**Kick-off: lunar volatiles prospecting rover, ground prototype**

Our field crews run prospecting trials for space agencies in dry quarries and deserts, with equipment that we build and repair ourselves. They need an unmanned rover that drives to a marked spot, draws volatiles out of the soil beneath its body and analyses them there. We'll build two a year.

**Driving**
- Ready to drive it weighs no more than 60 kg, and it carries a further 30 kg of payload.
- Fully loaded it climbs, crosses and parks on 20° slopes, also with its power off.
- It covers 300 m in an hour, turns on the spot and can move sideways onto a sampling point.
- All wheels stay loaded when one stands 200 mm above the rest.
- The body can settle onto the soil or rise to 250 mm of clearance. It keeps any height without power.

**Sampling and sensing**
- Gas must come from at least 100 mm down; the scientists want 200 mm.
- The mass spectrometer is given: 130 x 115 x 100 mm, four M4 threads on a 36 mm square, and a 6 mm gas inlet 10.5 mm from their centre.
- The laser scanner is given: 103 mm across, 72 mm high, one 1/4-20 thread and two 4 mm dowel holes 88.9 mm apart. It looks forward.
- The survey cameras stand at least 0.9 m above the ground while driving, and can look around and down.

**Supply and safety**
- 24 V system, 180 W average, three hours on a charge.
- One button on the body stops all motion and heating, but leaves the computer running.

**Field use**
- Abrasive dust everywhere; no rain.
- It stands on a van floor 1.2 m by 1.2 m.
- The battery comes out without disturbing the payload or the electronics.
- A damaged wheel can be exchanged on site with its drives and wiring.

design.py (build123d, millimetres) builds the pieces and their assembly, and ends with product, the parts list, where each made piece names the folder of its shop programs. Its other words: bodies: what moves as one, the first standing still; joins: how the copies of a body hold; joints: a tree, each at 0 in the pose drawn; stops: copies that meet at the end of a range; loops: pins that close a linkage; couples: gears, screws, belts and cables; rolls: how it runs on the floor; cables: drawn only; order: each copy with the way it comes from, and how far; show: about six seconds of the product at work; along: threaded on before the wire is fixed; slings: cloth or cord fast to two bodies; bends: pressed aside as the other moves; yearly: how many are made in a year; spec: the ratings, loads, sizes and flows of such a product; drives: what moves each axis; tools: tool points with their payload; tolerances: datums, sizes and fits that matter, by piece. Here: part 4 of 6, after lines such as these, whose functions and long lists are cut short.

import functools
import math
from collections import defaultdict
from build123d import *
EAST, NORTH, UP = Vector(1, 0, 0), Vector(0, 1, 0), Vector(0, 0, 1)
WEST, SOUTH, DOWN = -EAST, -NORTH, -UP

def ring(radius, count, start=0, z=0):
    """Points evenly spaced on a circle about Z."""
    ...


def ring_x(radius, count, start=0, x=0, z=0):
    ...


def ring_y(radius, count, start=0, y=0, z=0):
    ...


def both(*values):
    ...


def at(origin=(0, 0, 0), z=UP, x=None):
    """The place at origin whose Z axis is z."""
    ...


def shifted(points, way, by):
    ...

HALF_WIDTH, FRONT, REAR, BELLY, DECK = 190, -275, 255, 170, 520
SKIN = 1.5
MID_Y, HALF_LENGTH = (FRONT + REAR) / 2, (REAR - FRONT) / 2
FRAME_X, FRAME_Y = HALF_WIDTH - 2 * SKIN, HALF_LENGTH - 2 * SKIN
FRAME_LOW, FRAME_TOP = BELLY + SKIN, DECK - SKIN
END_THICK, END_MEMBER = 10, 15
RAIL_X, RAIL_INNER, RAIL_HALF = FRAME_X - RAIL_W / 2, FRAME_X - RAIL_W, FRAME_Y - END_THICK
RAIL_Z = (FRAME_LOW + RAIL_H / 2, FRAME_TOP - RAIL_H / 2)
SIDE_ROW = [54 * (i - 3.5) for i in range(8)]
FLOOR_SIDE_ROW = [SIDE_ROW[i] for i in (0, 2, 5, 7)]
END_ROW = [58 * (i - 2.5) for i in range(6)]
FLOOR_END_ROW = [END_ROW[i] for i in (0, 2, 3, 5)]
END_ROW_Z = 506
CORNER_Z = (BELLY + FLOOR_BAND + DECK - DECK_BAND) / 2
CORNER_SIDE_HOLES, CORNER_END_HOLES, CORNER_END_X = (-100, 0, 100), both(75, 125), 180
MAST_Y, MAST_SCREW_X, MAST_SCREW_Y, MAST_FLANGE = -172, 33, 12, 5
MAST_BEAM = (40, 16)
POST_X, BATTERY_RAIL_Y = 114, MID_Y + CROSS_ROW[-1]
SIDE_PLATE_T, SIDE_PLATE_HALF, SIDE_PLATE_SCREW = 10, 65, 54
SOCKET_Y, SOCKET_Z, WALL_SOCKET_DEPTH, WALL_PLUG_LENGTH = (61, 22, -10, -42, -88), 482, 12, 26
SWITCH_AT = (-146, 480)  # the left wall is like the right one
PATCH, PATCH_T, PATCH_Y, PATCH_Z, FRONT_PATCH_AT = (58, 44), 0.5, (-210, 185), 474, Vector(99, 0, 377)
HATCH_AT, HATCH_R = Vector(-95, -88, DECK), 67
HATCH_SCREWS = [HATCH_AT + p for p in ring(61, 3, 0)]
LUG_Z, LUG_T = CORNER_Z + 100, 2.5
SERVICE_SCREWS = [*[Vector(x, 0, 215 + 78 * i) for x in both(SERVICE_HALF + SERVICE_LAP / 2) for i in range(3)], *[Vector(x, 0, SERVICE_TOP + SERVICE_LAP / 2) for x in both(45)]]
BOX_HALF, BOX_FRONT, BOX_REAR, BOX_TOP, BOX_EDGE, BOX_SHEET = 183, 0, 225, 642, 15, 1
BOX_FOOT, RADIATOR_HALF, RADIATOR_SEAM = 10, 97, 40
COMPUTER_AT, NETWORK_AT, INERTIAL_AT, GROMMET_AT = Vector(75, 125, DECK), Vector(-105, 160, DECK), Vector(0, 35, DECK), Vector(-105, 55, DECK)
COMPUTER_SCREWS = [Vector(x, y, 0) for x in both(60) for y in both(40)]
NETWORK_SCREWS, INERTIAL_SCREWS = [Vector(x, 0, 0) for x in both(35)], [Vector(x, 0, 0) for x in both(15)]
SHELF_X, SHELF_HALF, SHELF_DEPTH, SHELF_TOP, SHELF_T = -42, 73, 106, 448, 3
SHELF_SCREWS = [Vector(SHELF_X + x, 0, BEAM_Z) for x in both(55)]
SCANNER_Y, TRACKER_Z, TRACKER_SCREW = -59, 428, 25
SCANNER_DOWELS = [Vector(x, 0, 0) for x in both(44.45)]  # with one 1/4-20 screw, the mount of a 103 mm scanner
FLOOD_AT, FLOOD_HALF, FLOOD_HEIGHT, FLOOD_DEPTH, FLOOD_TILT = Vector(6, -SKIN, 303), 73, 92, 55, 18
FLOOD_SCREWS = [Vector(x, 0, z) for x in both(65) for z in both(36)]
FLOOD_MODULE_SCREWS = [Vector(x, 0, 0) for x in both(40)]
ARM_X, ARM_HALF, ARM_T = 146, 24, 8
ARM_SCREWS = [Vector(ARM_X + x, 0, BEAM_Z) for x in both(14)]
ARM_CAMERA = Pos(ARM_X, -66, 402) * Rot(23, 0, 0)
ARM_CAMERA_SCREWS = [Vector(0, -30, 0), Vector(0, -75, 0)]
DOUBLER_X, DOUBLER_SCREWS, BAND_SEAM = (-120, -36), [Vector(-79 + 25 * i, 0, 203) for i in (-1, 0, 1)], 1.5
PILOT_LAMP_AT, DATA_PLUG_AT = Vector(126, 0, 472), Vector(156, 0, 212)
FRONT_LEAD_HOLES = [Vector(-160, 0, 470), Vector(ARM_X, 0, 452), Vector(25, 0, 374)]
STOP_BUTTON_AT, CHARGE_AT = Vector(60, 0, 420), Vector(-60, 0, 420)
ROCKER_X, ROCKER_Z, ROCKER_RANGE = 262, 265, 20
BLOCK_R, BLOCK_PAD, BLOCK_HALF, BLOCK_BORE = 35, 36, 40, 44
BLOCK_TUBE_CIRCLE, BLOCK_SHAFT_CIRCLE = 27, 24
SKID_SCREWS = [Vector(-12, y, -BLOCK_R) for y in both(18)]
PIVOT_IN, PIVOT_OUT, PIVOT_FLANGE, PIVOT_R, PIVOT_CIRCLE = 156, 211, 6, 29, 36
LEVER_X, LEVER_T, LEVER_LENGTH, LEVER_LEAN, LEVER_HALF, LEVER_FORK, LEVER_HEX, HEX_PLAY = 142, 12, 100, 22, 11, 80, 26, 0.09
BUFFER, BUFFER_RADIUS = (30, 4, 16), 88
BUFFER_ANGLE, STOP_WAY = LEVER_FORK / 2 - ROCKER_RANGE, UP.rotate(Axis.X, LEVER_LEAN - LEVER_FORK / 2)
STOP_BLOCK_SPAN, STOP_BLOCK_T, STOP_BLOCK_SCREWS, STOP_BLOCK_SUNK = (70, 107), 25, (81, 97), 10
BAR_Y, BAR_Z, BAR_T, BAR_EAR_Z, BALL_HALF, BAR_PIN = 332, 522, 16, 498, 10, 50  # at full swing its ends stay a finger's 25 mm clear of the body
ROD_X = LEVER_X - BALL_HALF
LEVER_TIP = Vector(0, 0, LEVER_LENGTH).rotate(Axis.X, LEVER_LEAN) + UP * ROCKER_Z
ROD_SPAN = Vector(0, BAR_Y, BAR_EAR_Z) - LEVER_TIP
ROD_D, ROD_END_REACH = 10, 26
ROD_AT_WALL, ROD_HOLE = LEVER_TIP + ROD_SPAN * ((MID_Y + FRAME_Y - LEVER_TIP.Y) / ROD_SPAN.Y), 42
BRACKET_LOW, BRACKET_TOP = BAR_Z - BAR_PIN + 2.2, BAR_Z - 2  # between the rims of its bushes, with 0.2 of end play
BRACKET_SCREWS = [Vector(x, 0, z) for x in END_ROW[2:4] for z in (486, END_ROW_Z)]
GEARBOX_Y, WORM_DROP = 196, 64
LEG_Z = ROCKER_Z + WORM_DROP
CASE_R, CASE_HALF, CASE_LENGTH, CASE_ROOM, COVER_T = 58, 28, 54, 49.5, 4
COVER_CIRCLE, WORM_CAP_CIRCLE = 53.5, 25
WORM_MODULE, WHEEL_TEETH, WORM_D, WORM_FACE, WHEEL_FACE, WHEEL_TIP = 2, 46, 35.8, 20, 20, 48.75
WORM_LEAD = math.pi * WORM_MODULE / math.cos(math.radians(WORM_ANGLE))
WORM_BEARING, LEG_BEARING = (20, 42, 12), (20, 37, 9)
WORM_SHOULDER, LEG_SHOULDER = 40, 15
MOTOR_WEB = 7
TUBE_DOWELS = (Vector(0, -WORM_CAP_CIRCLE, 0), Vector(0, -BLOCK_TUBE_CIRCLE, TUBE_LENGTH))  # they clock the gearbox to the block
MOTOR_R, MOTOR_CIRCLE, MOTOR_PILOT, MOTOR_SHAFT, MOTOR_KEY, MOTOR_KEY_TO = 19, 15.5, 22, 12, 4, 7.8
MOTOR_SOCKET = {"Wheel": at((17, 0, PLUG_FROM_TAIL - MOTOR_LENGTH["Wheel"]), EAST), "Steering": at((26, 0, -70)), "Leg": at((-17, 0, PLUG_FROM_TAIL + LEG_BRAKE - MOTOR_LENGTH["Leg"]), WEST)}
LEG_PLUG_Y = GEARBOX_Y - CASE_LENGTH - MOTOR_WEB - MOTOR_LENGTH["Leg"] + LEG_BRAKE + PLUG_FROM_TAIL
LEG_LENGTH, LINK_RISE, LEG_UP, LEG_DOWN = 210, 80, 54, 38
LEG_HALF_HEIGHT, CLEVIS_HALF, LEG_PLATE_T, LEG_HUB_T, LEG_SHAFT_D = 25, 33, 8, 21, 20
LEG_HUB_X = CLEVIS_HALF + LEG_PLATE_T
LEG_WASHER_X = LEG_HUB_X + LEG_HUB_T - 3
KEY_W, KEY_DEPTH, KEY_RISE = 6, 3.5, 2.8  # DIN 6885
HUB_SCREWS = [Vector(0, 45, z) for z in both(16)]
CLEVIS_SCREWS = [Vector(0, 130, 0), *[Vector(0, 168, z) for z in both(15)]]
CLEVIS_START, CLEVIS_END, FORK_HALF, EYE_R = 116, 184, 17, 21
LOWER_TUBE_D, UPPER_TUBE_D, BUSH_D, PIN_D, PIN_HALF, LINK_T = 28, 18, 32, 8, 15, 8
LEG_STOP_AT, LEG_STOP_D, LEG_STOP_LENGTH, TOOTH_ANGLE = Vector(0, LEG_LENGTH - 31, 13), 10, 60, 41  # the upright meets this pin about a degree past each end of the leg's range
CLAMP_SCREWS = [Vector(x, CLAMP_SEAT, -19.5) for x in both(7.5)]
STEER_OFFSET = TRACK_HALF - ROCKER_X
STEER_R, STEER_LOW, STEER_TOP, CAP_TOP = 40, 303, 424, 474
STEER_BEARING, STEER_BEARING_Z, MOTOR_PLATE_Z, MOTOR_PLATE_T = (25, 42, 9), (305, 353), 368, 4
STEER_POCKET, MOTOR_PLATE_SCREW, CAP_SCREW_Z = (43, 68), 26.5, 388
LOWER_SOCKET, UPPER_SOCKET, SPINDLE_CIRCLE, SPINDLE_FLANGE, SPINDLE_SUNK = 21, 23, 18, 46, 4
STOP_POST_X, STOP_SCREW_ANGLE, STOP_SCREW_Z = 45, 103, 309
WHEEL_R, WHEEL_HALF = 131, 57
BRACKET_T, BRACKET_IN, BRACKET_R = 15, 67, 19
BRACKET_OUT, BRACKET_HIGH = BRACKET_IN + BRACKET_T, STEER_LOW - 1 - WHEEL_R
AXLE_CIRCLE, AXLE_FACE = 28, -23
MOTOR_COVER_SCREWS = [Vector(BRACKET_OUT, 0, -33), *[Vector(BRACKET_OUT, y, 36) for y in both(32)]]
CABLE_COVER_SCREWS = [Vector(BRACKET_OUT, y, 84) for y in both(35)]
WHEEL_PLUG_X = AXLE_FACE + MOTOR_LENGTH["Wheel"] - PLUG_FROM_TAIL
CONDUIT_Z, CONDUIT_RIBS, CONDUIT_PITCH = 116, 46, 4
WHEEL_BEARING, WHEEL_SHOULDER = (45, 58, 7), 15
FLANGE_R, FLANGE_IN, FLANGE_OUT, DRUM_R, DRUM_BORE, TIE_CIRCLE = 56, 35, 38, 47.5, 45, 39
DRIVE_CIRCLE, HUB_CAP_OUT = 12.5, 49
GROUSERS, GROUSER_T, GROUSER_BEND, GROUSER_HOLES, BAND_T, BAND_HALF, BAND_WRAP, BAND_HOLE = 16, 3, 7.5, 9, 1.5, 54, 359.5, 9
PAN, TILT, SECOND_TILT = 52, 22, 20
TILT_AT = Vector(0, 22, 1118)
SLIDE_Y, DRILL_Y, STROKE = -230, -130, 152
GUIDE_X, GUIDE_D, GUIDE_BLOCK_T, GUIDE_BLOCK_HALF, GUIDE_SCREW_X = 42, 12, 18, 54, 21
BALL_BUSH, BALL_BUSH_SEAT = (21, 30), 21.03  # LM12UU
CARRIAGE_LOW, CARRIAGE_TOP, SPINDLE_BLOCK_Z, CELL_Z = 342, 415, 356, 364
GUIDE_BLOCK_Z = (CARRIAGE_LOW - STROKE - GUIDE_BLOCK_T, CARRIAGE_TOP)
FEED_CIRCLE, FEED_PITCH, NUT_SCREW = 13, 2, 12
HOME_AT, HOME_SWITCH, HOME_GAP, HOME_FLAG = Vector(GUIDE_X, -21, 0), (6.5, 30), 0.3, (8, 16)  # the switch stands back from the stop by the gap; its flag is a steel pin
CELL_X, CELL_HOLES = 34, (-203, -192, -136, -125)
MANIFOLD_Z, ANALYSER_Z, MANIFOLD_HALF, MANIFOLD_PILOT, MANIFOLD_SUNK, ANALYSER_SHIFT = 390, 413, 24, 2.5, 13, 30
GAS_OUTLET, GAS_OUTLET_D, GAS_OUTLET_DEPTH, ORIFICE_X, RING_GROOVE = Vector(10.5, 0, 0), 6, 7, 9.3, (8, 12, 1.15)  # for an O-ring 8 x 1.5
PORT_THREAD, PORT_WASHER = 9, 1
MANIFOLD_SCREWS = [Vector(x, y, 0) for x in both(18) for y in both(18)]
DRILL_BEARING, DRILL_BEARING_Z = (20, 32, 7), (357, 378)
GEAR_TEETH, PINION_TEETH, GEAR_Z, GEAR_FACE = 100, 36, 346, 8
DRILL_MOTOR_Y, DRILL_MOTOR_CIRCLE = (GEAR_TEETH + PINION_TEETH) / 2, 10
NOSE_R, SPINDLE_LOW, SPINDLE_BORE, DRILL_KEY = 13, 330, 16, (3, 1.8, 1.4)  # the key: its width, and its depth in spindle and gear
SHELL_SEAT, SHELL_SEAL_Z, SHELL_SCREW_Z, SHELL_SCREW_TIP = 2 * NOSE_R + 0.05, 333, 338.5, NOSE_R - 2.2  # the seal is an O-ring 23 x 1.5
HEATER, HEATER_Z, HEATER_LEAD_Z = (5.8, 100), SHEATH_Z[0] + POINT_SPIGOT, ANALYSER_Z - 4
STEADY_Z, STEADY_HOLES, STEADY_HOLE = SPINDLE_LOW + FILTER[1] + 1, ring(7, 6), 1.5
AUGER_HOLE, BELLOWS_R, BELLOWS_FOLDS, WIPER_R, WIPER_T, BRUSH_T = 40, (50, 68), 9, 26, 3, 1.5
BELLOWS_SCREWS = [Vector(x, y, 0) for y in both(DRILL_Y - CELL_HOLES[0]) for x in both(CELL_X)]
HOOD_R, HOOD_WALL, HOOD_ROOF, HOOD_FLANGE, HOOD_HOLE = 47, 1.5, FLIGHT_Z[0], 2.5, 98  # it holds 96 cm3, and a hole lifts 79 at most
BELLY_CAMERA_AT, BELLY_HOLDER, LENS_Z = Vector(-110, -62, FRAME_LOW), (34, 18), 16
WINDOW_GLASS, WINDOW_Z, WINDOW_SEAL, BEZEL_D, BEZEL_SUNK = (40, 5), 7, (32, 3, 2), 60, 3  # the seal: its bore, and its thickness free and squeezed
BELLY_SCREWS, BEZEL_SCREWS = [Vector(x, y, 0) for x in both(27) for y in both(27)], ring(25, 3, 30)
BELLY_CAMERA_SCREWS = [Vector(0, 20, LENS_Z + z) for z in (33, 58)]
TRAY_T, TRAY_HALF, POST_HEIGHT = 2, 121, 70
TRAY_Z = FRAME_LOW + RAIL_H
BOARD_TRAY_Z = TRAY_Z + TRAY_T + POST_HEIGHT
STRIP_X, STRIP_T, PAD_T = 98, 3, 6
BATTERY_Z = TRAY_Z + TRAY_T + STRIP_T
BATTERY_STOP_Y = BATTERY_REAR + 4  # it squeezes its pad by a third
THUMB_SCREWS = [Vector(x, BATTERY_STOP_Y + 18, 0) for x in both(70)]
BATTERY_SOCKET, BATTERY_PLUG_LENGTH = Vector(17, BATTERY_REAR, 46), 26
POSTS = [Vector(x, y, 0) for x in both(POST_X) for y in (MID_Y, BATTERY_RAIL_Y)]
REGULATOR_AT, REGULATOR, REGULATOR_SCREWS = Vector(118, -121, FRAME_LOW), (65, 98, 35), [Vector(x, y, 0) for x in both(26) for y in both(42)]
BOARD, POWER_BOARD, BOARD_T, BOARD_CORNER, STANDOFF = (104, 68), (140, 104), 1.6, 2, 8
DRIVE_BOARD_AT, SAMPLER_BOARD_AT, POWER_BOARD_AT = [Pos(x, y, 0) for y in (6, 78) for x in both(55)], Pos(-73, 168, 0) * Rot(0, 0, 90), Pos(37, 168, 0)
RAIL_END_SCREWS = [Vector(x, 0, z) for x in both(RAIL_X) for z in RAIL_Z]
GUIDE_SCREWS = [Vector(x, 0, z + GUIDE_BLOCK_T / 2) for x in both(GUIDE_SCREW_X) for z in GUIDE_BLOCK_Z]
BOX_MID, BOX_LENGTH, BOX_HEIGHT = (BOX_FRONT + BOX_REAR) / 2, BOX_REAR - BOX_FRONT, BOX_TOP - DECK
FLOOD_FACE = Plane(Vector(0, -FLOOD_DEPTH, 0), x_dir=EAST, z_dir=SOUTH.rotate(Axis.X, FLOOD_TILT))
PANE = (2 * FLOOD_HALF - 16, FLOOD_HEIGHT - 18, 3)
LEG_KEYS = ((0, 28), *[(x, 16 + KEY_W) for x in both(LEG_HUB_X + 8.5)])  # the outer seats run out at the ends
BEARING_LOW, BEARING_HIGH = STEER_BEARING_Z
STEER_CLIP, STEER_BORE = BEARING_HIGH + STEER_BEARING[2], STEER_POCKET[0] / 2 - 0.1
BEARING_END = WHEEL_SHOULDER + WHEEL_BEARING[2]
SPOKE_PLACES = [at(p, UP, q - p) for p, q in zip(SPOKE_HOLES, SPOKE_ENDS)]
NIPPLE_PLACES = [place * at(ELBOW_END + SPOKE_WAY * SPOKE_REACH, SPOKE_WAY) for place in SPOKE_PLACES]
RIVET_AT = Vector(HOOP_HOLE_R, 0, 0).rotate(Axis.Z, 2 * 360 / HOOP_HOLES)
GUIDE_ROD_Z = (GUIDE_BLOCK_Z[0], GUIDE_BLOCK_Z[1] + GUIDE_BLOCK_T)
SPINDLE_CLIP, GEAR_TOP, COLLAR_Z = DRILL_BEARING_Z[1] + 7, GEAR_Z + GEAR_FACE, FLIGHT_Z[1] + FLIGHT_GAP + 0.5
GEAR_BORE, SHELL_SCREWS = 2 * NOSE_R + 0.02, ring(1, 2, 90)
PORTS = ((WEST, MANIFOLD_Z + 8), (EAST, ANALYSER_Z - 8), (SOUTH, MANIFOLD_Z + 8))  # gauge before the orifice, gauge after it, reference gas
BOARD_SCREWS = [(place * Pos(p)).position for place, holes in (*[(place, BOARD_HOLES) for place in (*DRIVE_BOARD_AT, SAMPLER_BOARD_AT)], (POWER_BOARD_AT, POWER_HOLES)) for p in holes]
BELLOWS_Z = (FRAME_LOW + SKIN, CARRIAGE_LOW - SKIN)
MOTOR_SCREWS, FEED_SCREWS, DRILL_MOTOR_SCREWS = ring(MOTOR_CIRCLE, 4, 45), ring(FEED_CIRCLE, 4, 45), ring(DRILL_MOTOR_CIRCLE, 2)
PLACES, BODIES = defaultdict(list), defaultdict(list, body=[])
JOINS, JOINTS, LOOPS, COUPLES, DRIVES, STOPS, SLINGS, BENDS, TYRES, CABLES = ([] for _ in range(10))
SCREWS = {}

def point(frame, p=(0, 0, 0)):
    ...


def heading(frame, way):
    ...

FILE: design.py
class Bench:
    """A sub-assembly: places copies in a frame, on a body, and notes the steps in which they go together."""

    def __init__(self, name, frame, body):
        self.name, self.frame, self.body, self.steps = name, frame, body, []

    def place(self, piece, where=Location(), body=None):
        PLACES[piece].append(self.frame * where)
        name = f"{piece}-{len(PLACES[piece])}"
        BODIES[body or self.body].append(name)
        return name

    def step(self, names, come=None, travel=40, **more):
        self.steps.append({"put": names, **({"from": heading(self.frame, come), "travel": travel} if come else {}), **more})

    def put(self, piece, where=Location(), come=None, travel=40, body=None, join=None, **more):
        """come: the side that it comes from; join: (how, copy, ...)."""
        return self.many(piece, [where], come, travel, body, join, **more)[0]

    def many(self, piece, places, come=None, travel=40, body=None, join=None, **more):
        names = [self.place(piece, where, body) for where in places]
        self.step(names, come, travel, **more)
        JOINS.extend([name, other, join[0]] for name in names for other in (join or [])[1:])
        return names

    def screws(self, kind, d, length, points, way, body=None, side=None, sunk=0):
        """side: for screws in a neck or sunk inside the body, the way in which each leaves once it is out of its hole."""
        piece = f"{kind} screw {'' if kind == 'Tapping' else 'M'}{d}x{length}" + ", thread lock" * (kind != "Tapping")
        SCREWS[piece] = (kind, d, length)
        if not side:
            return self.many(piece, [at(p, -way) for p in points], -way, length + 2, body)
        return [self.put(piece, at(p, -way), body=body, path=[heading(self.frame, -way * (sunk + length + 1)), heading(self.frame, side(p).normalized() * (250 if sunk else 30))]) for p in points]

    def unit(self, pieces, where, moving=None, come=None, travel=40):
        """The fixed and the moving part of one bought unit."""
        names = [self.place(pieces[0], where), self.place(pieces[1], where, moving)]
        self.step(names, come, travel)
        return names

    def bearing(self, kind, where, inside, outside, come, seat_in=None, seat_on=None, travel=40, **more):
        """The outer ring is pressed in."""
        inner, outer = self.place(f"Bearing {kind} inner ring", where, inside), self.place(f"Bearing {kind} outer ring", where, outside)
        self.step([inner, outer], come, travel, **more)
        JOINS.extend([ring_, other, "press"] for ring_, other in ((outer, seat_in), (inner, seat_on)) if other)
        return inner, outer

    def aside(self, name, where=Location(), body=None):
        return Bench(name, self.frame * where, body or self.body)

    def mount(self, group, come, travel=60, **more):
        self.steps.append({"group": group.name, "steps": group.steps})
        self.step(["@" + group.name], come, travel, **more)


def joint(name, kind, on, moves, frame, axis, p=(0, 0, 0), **more):
    JOINTS.append({"name": name, "type": kind, "on": on, "moves": moves, "at": point(frame, p), "axis": heading(frame, axis), **more})


def moved(where, points):
    return [(where * Pos(Vector(p))).position for p in points]


def on_x(x=0, y=0, z=0, way=EAST, key=UP):
    return at((x, y, z), way, key)


SIDES = (("left", 1, Rot(0, 0, 0)), ("right", -1, Rot(0, 0, 180)))
FRONT_END, REAR_END = Pos(0, MID_Y - FRAME_Y, 0), Pos(0, MID_Y + FRAME_Y, 0) * Rot(0, 0, 180)
HEAD = Pos(0, MAST_Y, 0) * Rot(0, 0, PAN)
CRADLE = HEAD * Pos(TILT_AT) * Rot(TILT, 0, 0)


def clamp_rods(slide, z):
    for side in (-1, 1):
        slide.screws("Set", 4, 6, [(side * GUIDE_BLOCK_HALF, 0, z + GUIDE_BLOCK_T / 2)], WEST * side)

def fit_sampler(rover):
    slide = rover.aside("drill slide", Pos(0, SLIDE_Y, 0))
    low = slide.put("Guide block", Pos(0, 0, GUIDE_BLOCK_Z[0]))
    slide.put("Guide bush", Pos(0, 0, GUIDE_BLOCK_Z[0] + 3), UP, join=("press", low))
    slide.many("Guide rod", [Pos(x, 0, GUIDE_ROD_Z[0]) for x in both(GUIDE_X)], UP)
    clamp_rods(slide, GUIDE_BLOCK_Z[0])
    car = slide.aside("drill carriage", body="carriage")
    carriage = car.put("Carriage")
    for z, come in ((CARRIAGE_LOW, DOWN), (CARRIAGE_TOP - BALL_BUSH[1], UP)):
        car.many("Ball bush", [Pos(x, 0, z) for x in both(GUIDE_X)], come, join=("glue", carriage))  # retaining compound
    car.put("Home flag", Pos(HOME_AT + UP * (CARRIAGE_TOP - HOME_FLAG[1])), UP, 20, join=("press", carriage))
    nut = car.put("Lead nut", Pos(0, 0, CELL_Z), UP, 60)
    car.screws("Cap", 3, 10, [(x, 0, CELL_Z + 4) for x in both(NUT_SCREW)], DOWN)
    car.many("Force cell", [Pos(x, 0, CELL_Z) for x in both(CELL_X)], UP)
    car.screws("Cap", 4, 20, [(x, y - SLIDE_Y, CELL_Z + 12) for x in both(CELL_X) for y in CELL_HOLES[:2]], DOWN)

    tool = car.aside("sampler", Pos(0, DRILL_Y - SLIDE_Y, 0))
    housing = tool.put("Spindle block")
    rotor = tool.aside("spindle with its lower bearing", body="drill spindle")
    spindle = rotor.put("Drill spindle")
    rotor.put("Steady bush", Pos(0, 0, STEADY_Z), DOWN, 20, join=("press", spindle))
    rotor.put("Gas filter", Pos(0, 0, SPINDLE_LOW), DOWN, 10, join=("press", spindle))
    _, outer = rotor.bearing("6804", Pos(0, 0, DRILL_BEARING_Z[0]), "drill spindle", "carriage", UP, seat_on=spindle, travel=50)
    tool.mount(rotor, DOWN, 60)
    JOINS.append([outer, housing, "press"])
    tool.bearing("6804", Pos(0, 0, DRILL_BEARING_Z[1]), "drill spindle", None, UP, housing, spindle)  # on both rings at once, with the spindle's nose on the anvil
    tool.put("Circlip 20", Pos(0, 0, SPINDLE_CLIP), UP, body="drill spindle", join=("snap", spindle))
    motor_at = at((0, DRILL_MOTOR_Y, CELL_Z), DOWN, EAST)
    motor = [tool.place("Drill gearmotor", motor_at), tool.place("Drill gearmotor shaft", motor_at * Rot(0, 0, -180 / PINION_TEETH), "drill pinion")]
    tool.step(motor, UP)
    tool.screws("Countersunk", 3, 12, moved(motor_at, shifted(DRILL_MOTOR_SCREWS, UP, CELL_Z - SPINDLE_BLOCK_Z)), UP)
    car.mount(tool, DOWN, 120)
    car.screws("Cap", 4, 20, [(x, y - SLIDE_Y, CELL_Z + 12) for x in both(CELL_X) for y in CELL_HOLES[2:]], DOWN)

    gas = tool.aside("manifold")
    manifold = gas.put("Manifold")
    gas.put("Spindle seal", Pos(0, 0, MANIFOLD_Z - MANIFOLD_PILOT), DOWN, join=("press", manifold))
    probe = gas.aside("heater probe")
    sheath = probe.put("Heater sheath")
    probe.put("Heater point", come=DOWN, travel=10, join=("weld", sheath))  # TIG, all round, gas-tight
    probe.put("Heater rod", Pos(0, 0, HEATER_Z), UP, 220, join=("glue", sheath))
    gas.mount(probe, DOWN, 30)
    JOINS.append([sheath, manifold, "press"])
    for piece, (out, z) in zip(("Pirani gauge", "Pirani gauge", "Reference gas bottle"), PORTS):
        gas.put("Sealing washer", at(out * MANIFOLD_HALF + UP * z, out), out, 10)
        gas.put(piece, at(out * (MANIFOLD_HALF + PORT_WASHER) + UP * z, out), out, 12)
    car.mount(gas, UP, 230)
    car.frame = tool.frame
    car.put("O-ring", Pos(GAS_OUTLET + UP * (ANALYSER_Z - RING_GROOVE[2] + 0.75)), UP)
    car.put("Mass spectrometer", Pos(0, 0, ANALYSER_Z), UP)
    car.screws("Cap", 4, 50, shifted(MANIFOLD_SCREWS, UP, SPINDLE_BLOCK_Z + MANIFOLD_SUNK), UP)
    car.put("Key 3x3x6", Pos(NOSE_R - DRILL_KEY[1], 0, GEAR_Z + GEAR_FACE / 2), EAST, 10, "drill spindle")
    gear = car.put("Drill gear", Pos(0, 0, GEAR_Z), DOWN, 180, "drill spindle")
    pinion = car.put("Drill pinion", Pos(0, DRILL_MOTOR_Y, GEAR_Z) * Rot(0, 0, 180 / PINION_TEETH), DOWN, body="drill pinion", join=("glue", motor[1]))  # keyed, and held with retaining compound
    car.put("Shell O-ring", Pos(0, 0, SHELL_SEAL_Z), DOWN, 160, "drill spindle", ("snap", spindle))
    shell = car.put("Auger shell", come=DOWN, travel=180, body="drill spindle")
    auger = [shell, *[car.screws("Set", 4, 6, [out * (SHELL_SCREW_TIP + 6) + UP * SHELL_SCREW_Z], -out, "drill spindle")[0] for out in SHELL_SCREWS]]
    roof = car.aside("bellows roof", Pos(0, 0, BELLOWS_Z[1]))
    upper = roof.put("Bellows plate")
    roof.put("Felt ring", Pos(0, 0, SKIN), UP, join=("glue", upper))
    car.mount(roof, DOWN, 180)
    car.screws("Button", 4, 8, shifted(BELLOWS_SCREWS[:2], UP, BELLOWS_Z[1]), UP)
    boot = car.aside("bellows", body="body")
    lower = boot.put("Bellows ring", Pos(0, 0, FRAME_LOW))
    boot.many("Clinch nut M4", [Pos(p + UP * BELLOWS_Z[0]) for p in BELLOWS_SCREWS], UP, 10, join=("press", lower))
    bellows = boot.put("Bellows", come=UP, body="carriage", join=("glue", lower, upper))
    car.mount(boot, DOWN, 180)
    SLINGS.append([bellows, "body", "carriage"])
    slide.mount(car, UP, 120)

    top = slide.aside("feed drive")
    high = top.put("Guide block", Pos(0, 0, GUIDE_BLOCK_Z[1]))
    top.put("Home switch", Pos(HOME_AT + UP * (CARRIAGE_TOP + HOME_GAP)), UP, join=("glue", high))
    feed_at = at((0, 0, GUIDE_ROD_Z[1]), DOWN, EAST)
    feed = top.unit(("Feed gearmotor", "Lead screw"), feed_at, "lead screw", UP, 270)
    top.screws("Cap", 3, 12, moved(feed_at, shifted(FEED_SCREWS, UP, GUIDE_BLOCK_T - 11)), UP)
    slide.mount(top, UP, 270)
    clamp_rods(slide, GUIDE_BLOCK_Z[1])
    rover.mount(slide, NORTH, 200)
    rover.screws("Countersunk", 4, 20, moved(FRONT_END, GUIDE_SCREWS), NORTH)

    joint("drill feed", "slide", "body", "carriage", slide.frame, DOWN, (GUIDE_X, 0, CARRIAGE_LOW), range=[0, STROKE])
    joint("lead screw", "hinge", "body", "lead screw", slide.frame, UP, (0, 0, CELL_Z))
    joint("drill spin", "hinge", "carriage", "drill spindle", tool.frame, DOWN, (0, 0, CELL_Z))
    joint("drill pinion", "hinge", "carriage", "drill pinion", tool.frame, DOWN, (0, DRILL_MOTOR_Y, CELL_Z))
    # The home switch sees its steel flag 1.3 to 2.1 mm before the upper block, and gives the feed its zero.
    STOPS.extend({"joint": "drill feed", "at": end, "between": [carriage, stop]} for end, stop in ((0, high), (STROKE, low)))
    COUPLES.append({"follows": "lead screw", "drive": "drill feed", "ratio": 360 / FEED_PITCH, "between": [feed[1], nut], "unit": True})
    COUPLES.append({"follows": "drill pinion", "drive": "drill spin", "ratio": -GEAR_TEETH / PINION_TEETH, "between": [pinion, gear]})
    DRIVES.append({"joint": "drill feed", "by": feed, "rated": 300, "peak": 500, "speed": 4})
    DRIVES.append({"joint": "drill spin", "by": motor, "rated": 3, "peak": 4.5, "speed": 240})
    return auger


def fit_frame(rover):
    rover.put("Front frame", FRONT_END)
    rails = [Pos(0, MID_Y, 0) * turned * Pos(RAIL_X, 0, z) for _, _, turned in SIDES for z in RAIL_Z]
    rover.many("Rail", rails, NORTH)
    rover.screws("Countersunk", 4, 20, moved(FRONT_END, RAIL_END_SCREWS), NORTH)
    auger = fit_sampler(rover)
    rover.put("Rear frame", REAR_END, NORTH)
    rover.screws("Countersunk", 4, 20, moved(REAR_END, RAIL_END_SCREWS), SOUTH)
    for _, side, turned in SIDES:
        rover.put("Side plate", Pos(RAIL_INNER - SIDE_PLATE_T if side > 0 else -RAIL_INNER, 0, 0), WEST * side, 20)
        inner = side * (RAIL_INNER - SIDE_PLATE_T)
        rover.screws("Cap", 6, 20, [(inner, MID_Y + y, z) for y in both(SIDE_PLATE_SCREW) for z in RAIL_Z], EAST * side)
    crossings = ((MID_Y, RAIL_Z[0]), (BATTERY_RAIL_Y, RAIL_Z[0]), (MID_Y, RAIL_Z[1]))
    for y, z in crossings:
        rover.put("Cross rail", Pos(0, y, z), UP if z > ROCKER_Z else DOWN)
    rover.put("Mast beam", Pos(0, MAST_Y, FRAME_TOP - MAST_BEAM[1] / 2), UP)
    ends = [*crossings, *[(MAST_Y + y, RAIL_Z[1]) for y in both(MAST_SCREW_Y)]]
    for side in (-1, 1):
        rover.screws("Countersunk", 5, 25, [(side * FRAME_X, y, z) for y, z in ends], WEST * side)
    return auger


def fit_electrics(rover):
    """The boards go in by the service opening; the battery slides out under them once its stop is off."""
    from_behind = [[0, 0, 25], [0, 300, 0]]
    bay = rover.aside("battery tray", Pos(0, 0, TRAY_Z))
    tray = bay.put("Battery tray")
    bay.many("Clinch nut M4", [at(p, DOWN) for p in THUMB_SCREWS], DOWN, 10, join=("press", tray))
    bay.many("Slide strip", [Pos(x, 0, TRAY_T) for x in both(STRIP_X)], UP, join=("glue", tray))  # self-adhesive
    rover.mount(bay, None, path=from_behind)
    rover.many("Board post", [Pos(p + UP * (TRAY_Z + TRAY_T)) for p in POSTS], UP, 80)
    boards = rover.aside("board tray", Pos(0, 0, BOARD_TRAY_Z))
    tray = boards.put("Board tray")
    boards.many("Standoff M3x8", [Pos(p) for p in BOARD_SCREWS], DOWN, 12, join=("press", tray))
    for piece, places in (("Drive board", DRIVE_BOARD_AT), ("Sampler board", [SAMPLER_BOARD_AT]), ("Power board", [POWER_BOARD_AT])):
        boards.many(piece, [Pos(0, 0, STANDOFF) * place for place in places], UP)
    boards.screws("Button", 3, 8, shifted(BOARD_SCREWS, UP, STANDOFF + BOARD_T), DOWN)
    rover.mount(boards, None, path=from_behind)
    rover.screws("Button", 5, 10, shifted(POSTS, UP, BOARD_TRAY_Z + TRAY_T), DOWN)
    rover.put("Battery", Pos(0, 0, BATTERY_Z), NORTH, 300)
    stop = rover.aside("battery stop", Pos(0, 0, TRAY_Z + TRAY_T))
    angle = stop.put("Battery stop")
    stop.put("Battery pad", at((0, BATTERY_STOP_Y, 15), SOUTH, EAST), SOUTH, join=("glue", angle))  # self-adhesive
    rover.mount(stop, None, path=[[0, 4, 0], *from_behind])
    rover.many("Thumb screw", [Pos(p + UP * (TRAY_Z + 2 * TRAY_T)) for p in THUMB_SCREWS], UP, 10)
    rover.put("Battery plug", at(BATTERY_SOCKET + UP * BATTERY_Z, NORTH), NORTH, 80)
    rover.put("Service panel", REAR_END * Pos(0, -SKIN, 0), NORTH)
    rover.screws("Button", 4, 6, moved(REAR_END, shifted(SERVICE_SCREWS, SOUTH, 2 * SKIN)), SOUTH)


def through_wall(bench, piece, nut, p, out):
    """A fitting in a wall whose outer face lies at p."""
    bench.put(piece, at(p, out, EAST if abs(out.Y) else NORTH), out)
    bench.put(nut, at(Vector(p) - out * SKIN, -out, EAST if abs(out.Y) else NORTH), -out)


def fit_walls(rover):
    for name, side, _ in SIDES:
        wall, out = rover.aside(f"{name} wall"), EAST * side
        sheet = wall.put("Side wall", Pos(FRAME_X if side > 0 else -FRAME_X - SKIN, 0, 0))
        face = lambda y, z: at((side * (FRAME_X + SKIN), y, z), out, NORTH * side)
        for piece, come in (("Wall socket", -out), ("Gland nut", out), ("Wall plug", out)):
            wall.many(piece, [face(y, SOCKET_Z) for y in SOCKET_Y], come)
        wall.many("Blanking plate", [face(y, PATCH_Z) for y in PATCH_Y], out, join=("glue", sheet))
        wall.put("Switch plate", face(SWITCH_AT[0], PATCH_Z), out, join=("glue", sheet))
        wall.put("Rocker switch", face(*SWITCH_AT), out, join=("snap", sheet))
        rover.mount(wall, out)

    front = rover.aside("front wall", FRONT_END)
    sheet = front.put("Front wall")
    lamp = front.aside("floodlight", Pos(FLOOD_AT))
    hood = lamp.put("Floodlight hood")
    lamp.put("Floodlight pane", FLOOD_FACE.offset(-PANE[2] - 1).location, FLOOD_FACE.z_dir, join=("glue", hood))
    front.put("Floodlight module", Pos(FLOOD_AT), SOUTH)
    front.screws("Button", 4, 8, [FLOOD_AT + p + NORTH * SKIN for p in FLOOD_MODULE_SCREWS], SOUTH)
    front.mount(lamp, SOUTH)
    front.screws("Tapping", 2.9, 9.5, [FLOOD_AT + p + NORTH * SKIN for p in FLOOD_SCREWS], SOUTH)
    front.put("Blanking plate", at(FRONT_PATCH_AT + SOUTH * SKIN, SOUTH, UP), SOUTH, join=("glue", sheet))
    front.put("Pilot lamp", at(PILOT_LAMP_AT + NORTH, SOUTH), NORTH, join=("glue", sheet))
    through_wall(front, "Data plug", "Gland nut", DATA_PLUG_AT + SOUTH * SKIN, SOUTH)
    for p in FRONT_LEAD_HOLES:
        front.put("Small grommet", at(p, SOUTH), SOUTH, join=("snap", sheet))
    rover.mount(front, SOUTH)

    rear = rover.aside("rear wall", REAR_END)
    rear_wall = rear.put("Rear wall")
    rear.many("Clinch nut M4", [at(p, NORTH) for p in SERVICE_SCREWS], NORTH, 10, join=("press", rear_wall))
    through_wall(rear, "Emergency stop button", "Stop button nut", STOP_BUTTON_AT + SOUTH * SKIN, SOUTH)
    through_wall(rear, "Charging socket", "Gland nut", CHARGE_AT + SOUTH * SKIN, SOUTH)
    rover.mount(rear, NORTH, 80)

    for end, out in ((FRONT_END, SOUTH), (REAR_END, NORTH)):
        corners = [end * Pos(0, -2 * SKIN, CORNER_Z) * Rot(0, flip, 0) * Pos(-HALF_WIDTH, 0, 0) for flip in (0, 180)]
        rover.many("Corner angle", corners, out)
        plain = [z for z in CORNER_END_HOLES if out == SOUTH or z < 0]
        rover.screws("Button", 4, 12, moved(end, [(x, -2 * SKIN, CORNER_Z + z) for x in both(CORNER_END_X) for z in plain]), -out)
    rover.many("Lifting lug", [corner * Pos(0, 0, sign * (LUG_Z - CORNER_Z)) for corner, sign in zip(corners, (1, -1))], NORTH)
    rover.screws("Button", 4, 16, moved(REAR_END, [(x, -2 * SKIN - LUG_T, LUG_Z + z) for x in both(CORNER_END_X) for z in both(25)]), SOUTH)
    for side in (-1, 1):
        rover.screws("Button", 4, 12, [(side * HALF_WIDTH, MID_Y + y, CORNER_Z + z) for y in both(FRAME_Y - END_THICK / 2) for z in CORNER_SIDE_HOLES], WEST * side)
    return rear_wall


def fit_floor(rover, auger):
    floor = rover.aside("floor")
    floor.put("Floor")
    eye = floor.aside("belly camera", Pos(BELLY_CAMERA_AT))
    eye.put("Belly camera holder")
    eye.put("Belly camera", come=UP, travel=80)
    eye.screws("Button", 4, 10, shifted(BELLY_CAMERA_SCREWS, NORTH, 4), SOUTH)
    floor.mount(eye, UP)
    floor.screws("Tapping", 2.9, 13, [BELLY_CAMERA_AT + p + DOWN * SKIN for p in BELLY_SCREWS], UP)
    for piece, z in (("Window seal", WINDOW_Z + WINDOW_GLASS[1]), ("Camera window", WINDOW_Z), ("Window bezel", 0)):
        floor.put(piece, Pos(BELLY_CAMERA_AT + UP * z), DOWN, 20)
    floor.screws("Tapping", 2.9, 13, [BELLY_CAMERA_AT + p + UP * (BEZEL_SUNK - SKIN) for p in BEZEL_SCREWS], UP)
    floor.put("Supply regulator", Pos(REGULATOR_AT), UP)
    floor.screws("Button", 4, 8, [REGULATOR_AT + p + DOWN * SKIN for p in REGULATOR_SCREWS], UP)
    rover.mount(floor, DOWN, 120)
    band_screws(rover, FLOOR_SIDE_ROW, RAIL_Z[0], FLOOR_END_ROW, FLOOR_END_ROW, RAIL_Z[0])
    spoil = rover.aside("spoil hood", Pos(0, DRILL_Y, 0))
    hood = spoil.put("Spoil hood")
    brush = spoil.put("Brush ring", Pos(0, 0, HOOD_ROOF - BRUSH_T), DOWN, 25, join=("glue", hood))
    BENDS.extend([brush, name] for name in auger)
    rover.mount(spoil, DOWN, 25)
    rover.screws("Countersunk", 4, 8, [p + Vector(0, DRILL_Y, BELLY - HOOD_FLANGE) for p in BELLOWS_SCREWS], UP)


def band_screws(rover, side_row, side_z, front_row, rear_row, end_z):
    for side, end_row in ((-1, front_row), (1, rear_row)):
        rover.screws("Button", 4, 12, [(side * HALF_WIDTH, MID_Y + y, side_z) for y in side_row], WEST * side)
        rover.screws("Button", 4, 12, [(x, MID_Y + side * HALF_LENGTH, end_z) for x in end_row], SOUTH * side)


def fit_gearbox(rocker, corner, end):
    """One leg drive with its leg; y runs along the leg."""
    leg, worm_body, link = f"{corner} leg", f"{corner} worm", f"{corner} link"
    box = rocker.aside(f"{corner} gearbox", Pos(0, end * GEARBOX_Y, WORM_DROP))
    along = Rot(0, 0, 90 - 90 * end)
    case = box.put("Gear housing")
    rings = [box.bearing("6904", on_x(LEG_SHOULDER), leg, None, WEST, case, travel=60)[0]]
    axle = box.aside(f"{corner} leg shaft", along * on_x(key=NORTH), leg)
    shaft = axle.put("Leg shaft")
    for turn_, come in ((Rot(0, 0, 0), EAST), (Rot(0, 0, 180), WEST)):
        axle.put("Key 6x6x28", turn_ * Pos(LEG_SHAFT_D / 2 - KEY_DEPTH, 0, 0), come, 10)
    wheel = axle.put("Worm wheel", come=UP, travel=80)
    box.mount(axle, WEST, 100)
    lid = box.aside(f"{corner} gear cover")
    cover = lid.put("Gear cover", on_x())
    rings.append(lid.bearing("6904", on_x(-LEG_SHOULDER, way=WEST), leg, None, EAST, cover)[0])
    box.mount(lid, WEST)
    JOINS.extend([r, shaft, "press"] for r in rings)
    box.screws("Countersunk", 3, 10, ring_x(COVER_CIRCLE, 4, 45, -CASE_HALF), EAST)

    box.frame = box.frame * along
    worm_at = at((0, 0, -WORM_DROP), SOUTH, DOWN)
    worm = box.put("Worm", worm_at, NORTH, 110, worm_body, lead=WORM_LEAD, at=point(box.frame * worm_at))
    for way in (NORTH, SOUTH):
        box.bearing("6004", at(way * WORM_SHOULDER + DOWN * WORM_DROP, way), worm_body, None, way, case, worm)
    cap_at, tube_at = (at(way * CASE_LENGTH + DOWN * WORM_DROP, way, EAST) for way in (NORTH, SOUTH))
    box.put("Worm cap", cap_at, NORTH)
    box.screws("Cap", 3, 10, moved(cap_at, ring(WORM_CAP_CIRCLE, 8, 22.5, 4)), SOUTH)
    box.put("Dowel 3x8", tube_at * Pos(TUBE_DOWELS[0] + DOWN * 4.5), SOUTH, 10, join=("press", case))
    tube = box.aside(f"{corner} motor tube", tube_at)
    tube.put("Motor tube")
    motor_at = at((0, 0, MOTOR_WEB), DOWN, SOUTH)
    motor = tube.unit(("Leg gearmotor", "Leg gearmotor shaft"), motor_at, worm_body, UP, 130)
    tube.screws("Countersunk", 3, 12, MOTOR_SCREWS, UP)
    box.mount(tube, SOUTH)
    box.screws("Cap", 3, 10, moved(tube_at, ring(WORM_CAP_CIRCLE, 8, 22.5, 5)), NORTH, side=lambda p: Vector(p.X, 0, p.Z + WORM_DROP))

    rocker_body, box.body = box.body, leg
    for flip, out in ((Rot(0, 0, 0), EAST), (Rot(0, 180, 0), WEST)):
        box.put("Leg spacer", flip * on_x(LEG_SHOULDER + LEG_BEARING[2]), out)
        box.put("Leg plate", flip * Pos(CLEVIS_HALF, 0, 0), out)
        box.put("Key 6x6x16", flip * on_x(LEG_KEYS[-1][0], LEG_SHAFT_D / 2 - KEY_DEPTH, key=NORTH), NORTH, 10)
        box.put("Leg hub", flip * Pos(LEG_HUB_X, 0, 0), out)
        box.screws("Cap", 6, 20, shifted(HUB_SCREWS, out, LEG_HUB_X + LEG_HUB_T - 8.5), -out)
        box.put("End washer", flip * on_x(LEG_WASHER_X), out)
        box.screws("Button", 6, 16, [out * (LEG_WASHER_X + 1.5)], -out)
    fork = box.aside(f"{corner} clevis")
    clevis = fork.put("Leg clevis")
    for out in (EAST, WEST):
        fork.put("Knuckle bush", at(out * FORK_HALF + NORTH * LEG_LENGTH, -out), path=[heading(box.frame, -out * 16.5), heading(box.frame, NORTH * 50)], join=("press", clevis))
    fork.put("Leg stop pin", at(LEG_STOP_AT + WEST * LEG_STOP_LENGTH / 2, EAST), EAST, 70, join=("press", clevis))
    box.mount(fork, NORTH, 80)
    for out in (EAST, WEST):
        box.screws("Cap", 5, 16, shifted(CLEVIS_SCREWS, out, LEG_HUB_X), -out)
    rod_ = box.aside(f"{corner} parallel link", Pos(0, 0, LINK_RISE), link)
    strip = rod_.put("Parallel link")
    rod_.many("Link bush", [on_x(-LINK_T / 2, y) for y in (0, LEG_LENGTH)], EAST, join=("press", strip))
    box.mount(rod_, UP)
    inward = WEST * end
    box.put("Link pin", at(inward * PIN_HALF + UP * LINK_RISE, inward), inward, 45, rocker_body)
    box.put("Lock nut M6", at(-inward * PIN_HALF + UP * LINK_RISE, -inward), -inward, body=rocker_body)
    rocker.mount(box, NORTH * end)
    rocker.screws("Cap", 4, 12, ring_y(BLOCK_TUBE_CIRCLE, 6, 0, end * (BLOCK_HALF + 5)), SOUTH * end, side=lambda p: Vector(p.X, 0, p.Z))
    rocker.put("Motor plug", rocker.frame.inverse() * tube.frame * motor_at * MOTOR_SOCKET["Leg"], UP, 30)

    joint(leg, "hinge", rocker_body, leg, box.frame, EAST, range=[-LEG_DOWN, LEG_UP])
    joint(worm_body, "hinge", rocker_body, worm_body, box.frame, NORTH, (0, 0, -WORM_DROP))
    joint(link, "hinge", rocker_body, link, box.frame, EAST, (0, 0, LINK_RISE))
    joint(f"{corner} knuckle", "hinge", leg, f"{corner} knuckle", box.frame, EAST, (0, LEG_LENGTH, 0))
    LOOPS.append({"between": [link, f"{corner} knuckle"], "at": point(box.frame, (0, LEG_LENGTH, LINK_RISE)), "axis": heading(box.frame, EAST)})
    COUPLES.append({"follows": worm_body, "drive": leg, "ratio": -WHEEL_TEETH, "between": [worm, wheel]})
    DRIVES.append({"joint": leg, "by": motor, "rated": 65, "peak": 100, "speed": 6, "brake": True})


def corner_name(side, end):
    return f"{'rear' if side * end > 0 else 'front'} {'left' if side > 0 else 'right'}"


def fit_pivots(rover):
    housings = []
    for name, side, turned in SIDES:
        out = EAST * side
        housings.append(rover.put("Pivot housing", turned * on_x(z=ROCKER_Z), out))
        rover.screws("Cap", 5, 16, ring_x(PIVOT_CIRCLE, 6, 30, side * (RAIL_INNER + PIVOT_FLANGE), ROCKER_Z), -out)
    return housings


def fit_rocker(rover, name, side, turned, housing, rear_wall):
    body, out = f"{name} rocker", EAST * side
    from_above = lambda inward: [list(-out * inward), [0, 100, 100], [0, 0, 250]]
    rings = [rover.bearing("6906", turned * on_x(PIVOT_IN, z=ROCKER_Z), body, None, None, housing, path=from_above(20))[0],
             rover.bearing("6906", turned * on_x(PIVOT_OUT - 9, z=ROCKER_Z), body, None, out, housing)[0]]
    rocker = rover.aside(body, turned * Pos(ROCKER_X, 0, ROCKER_Z), body)
    middle = rocker.put("Rocker block")
    rocker.many("Lead bush", [Pos(0, y, BLOCK_R) for y in both(LEG_PLUG_Y)], UP, join=("press", middle))
    rocker.put("Dowel 6x16", on_x(8.5 - BLOCK_PAD, BLOCK_SHAFT_CIRCLE, way=WEST), WEST, 20, join=("press", middle))
    shaft = rocker.put("Rocker shaft", on_x(-ROCKER_X), WEST, join=("press", *rings))
    rocker.screws("Cap", 5, 16, ring_x(BLOCK_SHAFT_CIRCLE, 6, 30, -BLOCK_PAD - 8), EAST)
    for end in (-1, 1):
        rocker.put("Dowel 4x10", at((0, end * (BLOCK_HALF - 6), -BLOCK_TUBE_CIRCLE), NORTH * end), NORTH * end, 12, join=("press", middle))
        fit_gearbox(rocker, corner_name(side, end), end)
    rocker.put("Skid plate", Pos(0, 0, -BLOCK_R), DOWN)
    rocker.screws("Button", 4, 8, shifted(SKID_SCREWS, DOWN, 2), UP)
    rover.mount(rocker, out, 100)
    rover.put("Rocker shim", turned * on_x(LEVER_X + LEVER_T, z=ROCKER_Z), body=body, path=from_above(22))
    lever = rover.put("Rocker lever", on_x(LEVER_X if side > 0 else -LEVER_X - LEVER_T, z=ROCKER_Z), body=body, path=from_above(19))
    rover.put("Circlip 25", turned * on_x(LEVER_X - 1.2, z=ROCKER_Z), body=body, join=("snap", shaft), path=from_above(8))
    stop = rover.aside(f"{name} rocker stop", at(out * (RAIL_INNER - SIDE_PLATE_T - STOP_BLOCK_T) + UP * ROCKER_Z, out, STOP_WAY))
    wedge = stop.put("Stop block")
    buffers = [stop.put("Rocker buffer", Rot(0, 0, sign * BUFFER_ANGLE) * Pos(BUFFER_RADIUS, -sign * (LEVER_HALF + BUFFER[1] / 2), 0), NORTH * sign, 10, join=("glue", wedge)) for sign in (side, -side)]
    rover.mount(stop, -out, 30)
    rover.screws("Cap", 8, 25, moved(stop.frame, [(r, 0, STOP_BLOCK_SUNK) for r in STOP_BLOCK_SCREWS]), out, side=lambda p: UP, sunk=STOP_BLOCK_SUNK)
    joint(body, "hinge", "body", body, Pos(side * PIVOT_OUT, 0, ROCKER_Z), EAST, range=both(ROCKER_RANGE))
    STOPS.extend({"joint": body, "at": a, "between": [lever, buffer]} for a, buffer in zip(both(ROCKER_RANGE), buffers))

    way = ROD_SPAN.normalized()
    link = rover.aside(f"{name} differential rod", at(LEVER_TIP + EAST * side * ROD_X + ROD_SPAN / 2, way, EAST), f"{name} rod")
    bar = link.put("Differential rod")
    gaiter = link.put("Rod gaiter", link.frame.inverse() * Pos(ROD_AT_WALL + out * ROD_X), UP, 200, "body", ("press", bar))
    JOINS.append([gaiter, rear_wall, "snap"])
    SLINGS.append([gaiter, "body", link.body])
    for sign, holder in ((-1, body), (1, "bar")):
        eye = link.aside(f"{name} rod end {holder}", at(UP * sign * ROD_SPAN.length / 2, DOWN * sign, EAST))
        eye.unit(("Rod end", "Rod end ball"), Location(), holder)
        eye.put("Thin nut M6", Pos(0, 0, ROD_END_REACH - 3), UP, 20)
        link.mount(eye, UP * sign, 20)
    rover.mount(link, None, path=[list(way * 20 - out * 2.5), list(way * 350)])
    rover.screws("Cap", 6, 30, [LEVER_TIP + out * (ROD_X - BALL_HALF)], out, body)
    joint(f"{name} rod", "ball", body, f"{name} rod", Pos(LEVER_TIP + out * ROD_X), way)
    LOOPS.append({"between": [f"{name} rod", "bar"], "type": "ball", "at": [side * ROD_X, BAR_Y, BAR_EAR_Z], "axis": [1, 0, 0]})


def fit_wheel(corner, frame):
    """The laced wheel; x runs outward along the axle."""
    body, fork = f"{corner} wheel", f"{corner} fork"
    wheel = Bench(body, frame, body)
    outward, inward = on_x(), on_x(way=WEST)
    outer = wheel.put("Outer flange", outward)
    wheel.put("Hub drum", outward, WEST)
    inner = wheel.put("Inner flange", inward, WEST)
    wheel.screws("Cap", 4, 70, ring_x(TIE_CIRCLE, 4, 45, 4.5 - FLANGE_OUT), EAST)
    spokes = [wheel.many("Spoke", [face * place for place in SPOKE_PLACES], in_place="threaded") for face in (outward, inward)]
    rim = wheel.aside(f"{corner} rim")
    hoops = [rim.put("Hoop", outward)]
    band = rim.put("Tread band", outward, WEST, join=("glue", hoops[0]))
    hoops.append(rim.put("Hoop", inward, WEST, join=("glue", band)))
    turns = [outward * Rot(0, 0, 360 * i / GROUSERS) for i in range(GROUSERS)]
    for place in turns:
        rim.put("Grouser", place, Plane(place).x_dir, 20)
    for way, out in ((UP, EAST), (DOWN, WEST)):
        rim.many("Rivet", [place * at(RIVET_AT + way * WHEEL_HALF, way) for place in turns], out, 8)
    wheel.mount(rim, EAST, 120)
    for place in [face * place for face in (outward, inward) for place in NIPPLE_PLACES]:
        wheel.put("Spoke nipple", place, Plane(place).z_dir, 30)
    rings = [wheel.bearing("6809", outward * Pos(0, 0, WHEEL_SHOULDER), fork, None, EAST, outer)[0]]
    wheel.put("Bearing spacer", outward, WEST, 60, fork)
    rings.append(wheel.bearing("6809", inward * Pos(0, 0, WHEEL_SHOULDER), fork, None, WEST, inner)[0])
    wheel.put("Hub seal", outward * Pos(0, 0, FLANGE_OUT + 2), EAST, join=("press", outer))
    TYRES.append([body, *hoops])
    return wheel, rings

def fit_corner(rover, side, turned, end):
    corner = corner_name(side, end)
    knuckle, fork, wheel_body = f"{corner} knuckle", f"{corner} fork", f"{corner} wheel"
    elbow = turned * Pos(ROCKER_X, end * (GEARBOX_Y + LEG_LENGTH), LEG_Z)
    unit = Bench(f"{corner} corner", elbow * Pos(STEER_OFFSET, 0, -LEG_Z), knuckle)
    housing = unit.put("Steering housing")
    lower, _ = (unit.put(piece, on_x(-STEER_OFFSET, 0, z), WEST, join=("press", housing)) for piece, z in (("Lower tube", LEG_Z), ("Upper tube", LEG_Z + LINK_RISE)))
    rings = [unit.bearing("6905", Pos(0, 0, z), fork, None, come, housing, travel=90)[0] for z, come in zip(STEER_BEARING_Z, (DOWN, UP))]
    spindle = unit.put("Steering spindle", come=DOWN, travel=75, body=fork, join=("press", *rings))
    unit.put("Circlip 25", Pos(0, 0, STEER_CLIP), UP, 80, fork, ("snap", spindle))
    drive = unit.aside(f"{corner} steering drive", Pos(0, 0, MOTOR_PLATE_Z))
    drive.put("Motor plate")
    motor_at = at((0, 0, MOTOR_PLATE_T), DOWN, EAST)
    steering = drive.unit(("Steering gearmotor", "Steering gearmotor shaft"), motor_at, fork, UP)
    drive.screws("Countersunk", 3, 10, MOTOR_SCREWS, UP)
    drive.put("Motor plug", motor_at * MOTOR_SOCKET["Steering"], DOWN, 10)
    unit.mount(drive, UP, 100)
    unit.screws("Cap", 5, 12, [(0, y, MOTOR_PLATE_Z + MOTOR_PLATE_T) for y in both(MOTOR_PLATE_SCREW)], DOWN)
    unit.put("Steering cap", come=UP, travel=130)
    for sign in (-1, 1):
        unit.screws("Tapping", 2.9, 13, [(0, sign * STEER_R, CAP_SCREW_Z)], SOUTH * sign)
        out = EAST.rotate(Axis.Z, sign * STOP_SCREW_ANGLE)
        unit.screws("Cap", 4, 8, [out * STEER_R + UP * STOP_SCREW_Z], -out)
    # Interlock: with its leg above 42 degrees a wheel stands beside its gearbox, so the controller holds it straight there, and lifts the leg no further while it is turned.
    joint(f"{corner} steering", "hinge", knuckle, fork, unit.frame, UP, (0, 0, BEARING_LOW), range=both(90))  # the post meets the stop screws 3 degrees further on
    DRIVES.append({"joint": f"{corner} steering", "by": steering, "rated": 15, "peak": 25, "speed": 24})

    unit.frame, unit.body = unit.frame * Pos(0, 0, WHEEL_R), fork
    bracket = unit.put("Wheel bracket", come=DOWN)
    unit.screws("Countersunk", 5, 16, ring(SPINDLE_CIRCLE, 4, 45, BRACKET_HIGH - BRACKET_T), UP)
    unit.put("Stop post", Pos(STOP_POST_X, 0, BRACKET_HIGH - 13), UP, 20, join=("press", bracket))
    hub_drive = unit.aside(f"{corner} axle")
    axle = hub_drive.put("Axle", on_x())
    motor_at = on_x(AXLE_FACE, way=WEST)
    motor = hub_drive.unit(("Wheel gearmotor", "Wheel gearmotor shaft"), motor_at, wheel_body, EAST, 120)
    hub_drive.screws("Countersunk", 3, 10, ring_x(MOTOR_CIRCLE, 4, 45, AXLE_FACE - 4), EAST)
    unit.mount(hub_drive, WEST)
    unit.screws("Cap", 5, 25, ring_x(AXLE_CIRCLE, 4, 45, BRACKET_OUT), WEST)
    unit.put("Motor plug", motor_at * MOTOR_SOCKET["Wheel"], UP, 10)
    unit.put("Motor cover", Pos(BRACKET_OUT, 0, 0), EAST)
    unit.screws("Cap", 3, 30, shifted(MOTOR_COVER_SCREWS, EAST, 22), WEST)
    hood = unit.aside(f"{corner} cable cover")
    cover = hood.put("Cable cover", Pos(BRACKET_OUT, 0, 0))
    hood.put("Conduit", Pos(WHEEL_PLUG_X, 0, CONDUIT_Z), WEST, 20, join=("snap", cover))
    unit.mount(hood, EAST)
    unit.screws("Cap", 3, 10, shifted(CABLE_COVER_SCREWS, EAST, 4), WEST)
    wheel, rings = fit_wheel(corner, unit.frame)
    unit.mount(wheel, WEST, 110)
    JOINS.extend([r, axle, "press"] for r in rings)
    unit.put("Snap ring 45", on_x(-BEARING_END, way=WEST), WEST, join=("snap", axle))
    cap = unit.aside(f"{corner} hub cap", on_x(way=WEST), wheel_body)
    cap.put("Hub cap")
    cap.put("Drive hub", come=DOWN)
    cap.screws("Countersunk", 3, 10, ring(DRIVE_CIRCLE, 6, 30, HUB_CAP_OUT), DOWN)
    unit.mount(cap, WEST)
    unit.screws("Countersunk", 3, 10, moved(on_x(way=WEST), ring(TIE_CIRCLE + 1, 6, 0, FLANGE_OUT + 3)), EAST, wheel_body)
    joint(wheel_body, "hinge", fork, wheel_body, unit.frame, EAST * side)
    DRIVES.append({"joint": wheel_body, "by": motor, "rated": 15, "peak": 30, "speed": 45, "brake": True})

    out, along = EAST * side, NORTH * side * end
    upright_at = elbow * Rot(0, 0, 90 - 90 * end)
    rover.put("Upright", upright_at, along, 60, knuckle, ("clamp", lower))
    rover.mount(unit, out, 90)
    rover.put("Link pin", elbow * at((-PIN_HALF, 0, LINK_RISE), WEST), -out, 45, knuckle)
    rover.screws("Cap", 5, 16, moved(upright_at, CLAMP_SCREWS), -along, knuckle)  # the link pin has clocked the upright by now


def fit_deck(rover):
    deck = rover.aside("deck")
    sheet = deck.put("Deck")
    rear_feet = [Vector(x, BOX_REAR + BOX_FOOT, DECK) for x in both(POST_X)]
    deck.many("Clinch nut M4", [at(p + DOWN * SKIN, DOWN) for p in rear_feet + HATCH_SCREWS], DOWN, 10, join=("press", sheet))
    deck.put("Deck grommet", Pos(GROMMET_AT + DOWN * SKIN), UP, join=("snap", sheet))
    for piece, centre, screws in (("Computer", COMPUTER_AT, COMPUTER_SCREWS), ("Ethernet switch", NETWORK_AT, NETWORK_SCREWS), ("Inertial unit", INERTIAL_AT, INERTIAL_SCREWS)):
        deck.put(piece, Pos(centre), UP)
        deck.screws("Button", 4, 8, [centre + p + DOWN * SKIN for p in screws], UP)
    rover.mount(deck, UP)
    band_screws(rover, SIDE_ROW, RAIL_Z[1], END_ROW, END_ROW[:2] + END_ROW[4:], END_ROW_Z)
    rover.put("Hatch", Pos(HATCH_AT), UP)
    rover.screws("Button", 4, 8, shifted(HATCH_SCREWS, UP, SKIN), DOWN)

    box = rover.aside("deck box", Pos(0, BOX_MID, DECK))
    lid = box.put("Box lid", Pos(0, 0, BOX_HEIGHT))
    ends = [box.put("Box end", turned * Pos(0, -BOX_LENGTH / 2, 0), DOWN, join=("glue", lid)) for _, _, turned in SIDES]
    for end, (_, side, turned) in zip(ends, SIDES):
        trim = box.put("Edge trim", turned * Pos(0, -BOX_LENGTH / 2, 0), DOWN, join=("clamp", end))
        box.put("Lead foam" if side > 0 else "Vent foam", turned * Pos(0, -BOX_LENGTH / 2, 0), DOWN, join=("glue", trim))
        for piece in ("Box skirt", "Short box skirt"):
            box.put(piece, turned * Pos(0, -BOX_LENGTH / 2, 0), SOUTH * side, 20, join=("glue", end))
        panel = box.put("Box side", turned * Pos(BOX_HALF - SKIN, 0, 0), DOWN, join=("glue", lid))
        for piece in ("Radiator", "Short radiator", "Box strip"):
            box.put(piece, turned * Pos(BOX_HALF - SKIN, 0, 0), EAST * side, join=("glue", panel))
        for end in (-1, 1):
            place = Pos(side * BOX_HALF, end * (BOX_LENGTH / 2 + SKIN), 0) * Rot(0, 0, {(-1, -1): 0, (1, -1): 90, (1, 1): 180, (-1, 1): 270}[side, end])
            box.put("Box corner", place, EAST * side, 20, join=("glue", panel, ends[end > 0]))
    rover.mount(box, UP, 80)
    rover.screws("Button", 5, 12, [(x, BOX_FRONT - BOX_FOOT, DECK + BOX_SHEET) for x in both(POST_X)], DOWN)
    rover.screws("Button", 4, 8, shifted(rear_feet, UP, BOX_SHEET), DOWN)

    pivot = rover.aside("differential bracket")
    bracket = pivot.put("Differential bracket", REAR_END)
    for z, come in ((BRACKET_TOP, UP), (BRACKET_LOW, DOWN)):
        pivot.put("Bar bush", at((0, BAR_Y, z), come), come, join=("press", bracket))
    rover.mount(pivot, NORTH)
    rover.screws("Cap", 4, 20, moved(REAR_END, shifted(BRACKET_SCREWS, SOUTH, 11)), SOUTH)
    rover.put("Differential bar", Pos(0, BAR_Y, 0), UP, body="bar")
    rover.put("Bar pin", at((0, BAR_Y, BAR_Z - BAR_PIN), DOWN), DOWN, 70, "bar")
    for side in (-1, 1):
        rover.screws("Cap", 6, 30, [(side * (ROD_X + BALL_HALF), BAR_Y, BAR_EAR_Z)], WEST * side, "bar")
    joint("differential bar", "hinge", "body", "bar", Pos(0, BAR_Y, BAR_Z), UP)


def fit_sensors(rover):
    rover.frame = FRONT_END
    rover.put("Doubler", Pos(0, -SKIN, 0), SOUTH)
    rover.screws("Button", 4, 12, shifted(DOUBLER_SCREWS, SOUTH, 2 * SKIN), NORTH)
    shelf = rover.aside("scanner shelf", Pos(SHELF_X, -SKIN, 0))
    sheet = shelf.put("Scanner shelf")
    shelf.many("Dowel 4x8", [Pos(p + Vector(0, SCANNER_Y, SHELF_TOP - SHELF_T)) for p in SCANNER_DOWELS], UP, 10, join=("press", sheet))
    shelf.unit(("Laser scanner", "Scanner window"), Pos(0, SCANNER_Y, SHELF_TOP), come=UP)
    shelf.put("Scanner screw", at((0, SCANNER_Y, SHELF_TOP - SHELF_T), DOWN), DOWN, 12)
    shelf.put("Tracking camera", Pos(0, -SHELF_DEPTH, TRACKER_Z), SOUTH)
    shelf.screws("Button", 3, 8, [(x, SHELF_T - SHELF_DEPTH, TRACKER_Z) for x in both(TRACKER_SCREW)], SOUTH)
    rover.mount(shelf, SOUTH)
    rover.screws("Button", 4, 12, shifted(SHELF_SCREWS, SOUTH, SKIN + SHELF_T), NORTH, side=lambda p: DOWN)
    rover.put("Camera arm", come=SOUTH)
    rover.screws("Button", 4, 16, shifted(ARM_SCREWS, SOUTH, SKIN + 6), NORTH)
    square = Plane(ARM_CAMERA).z_dir
    rover.unit(("Soil camera", "Soil camera lamps"), ARM_CAMERA, come=square)
    rover.screws("Button", 4, 16, moved(ARM_CAMERA, shifted(ARM_CAMERA_SCREWS, DOWN, ARM_T)), square)
    rover.frame = Location()
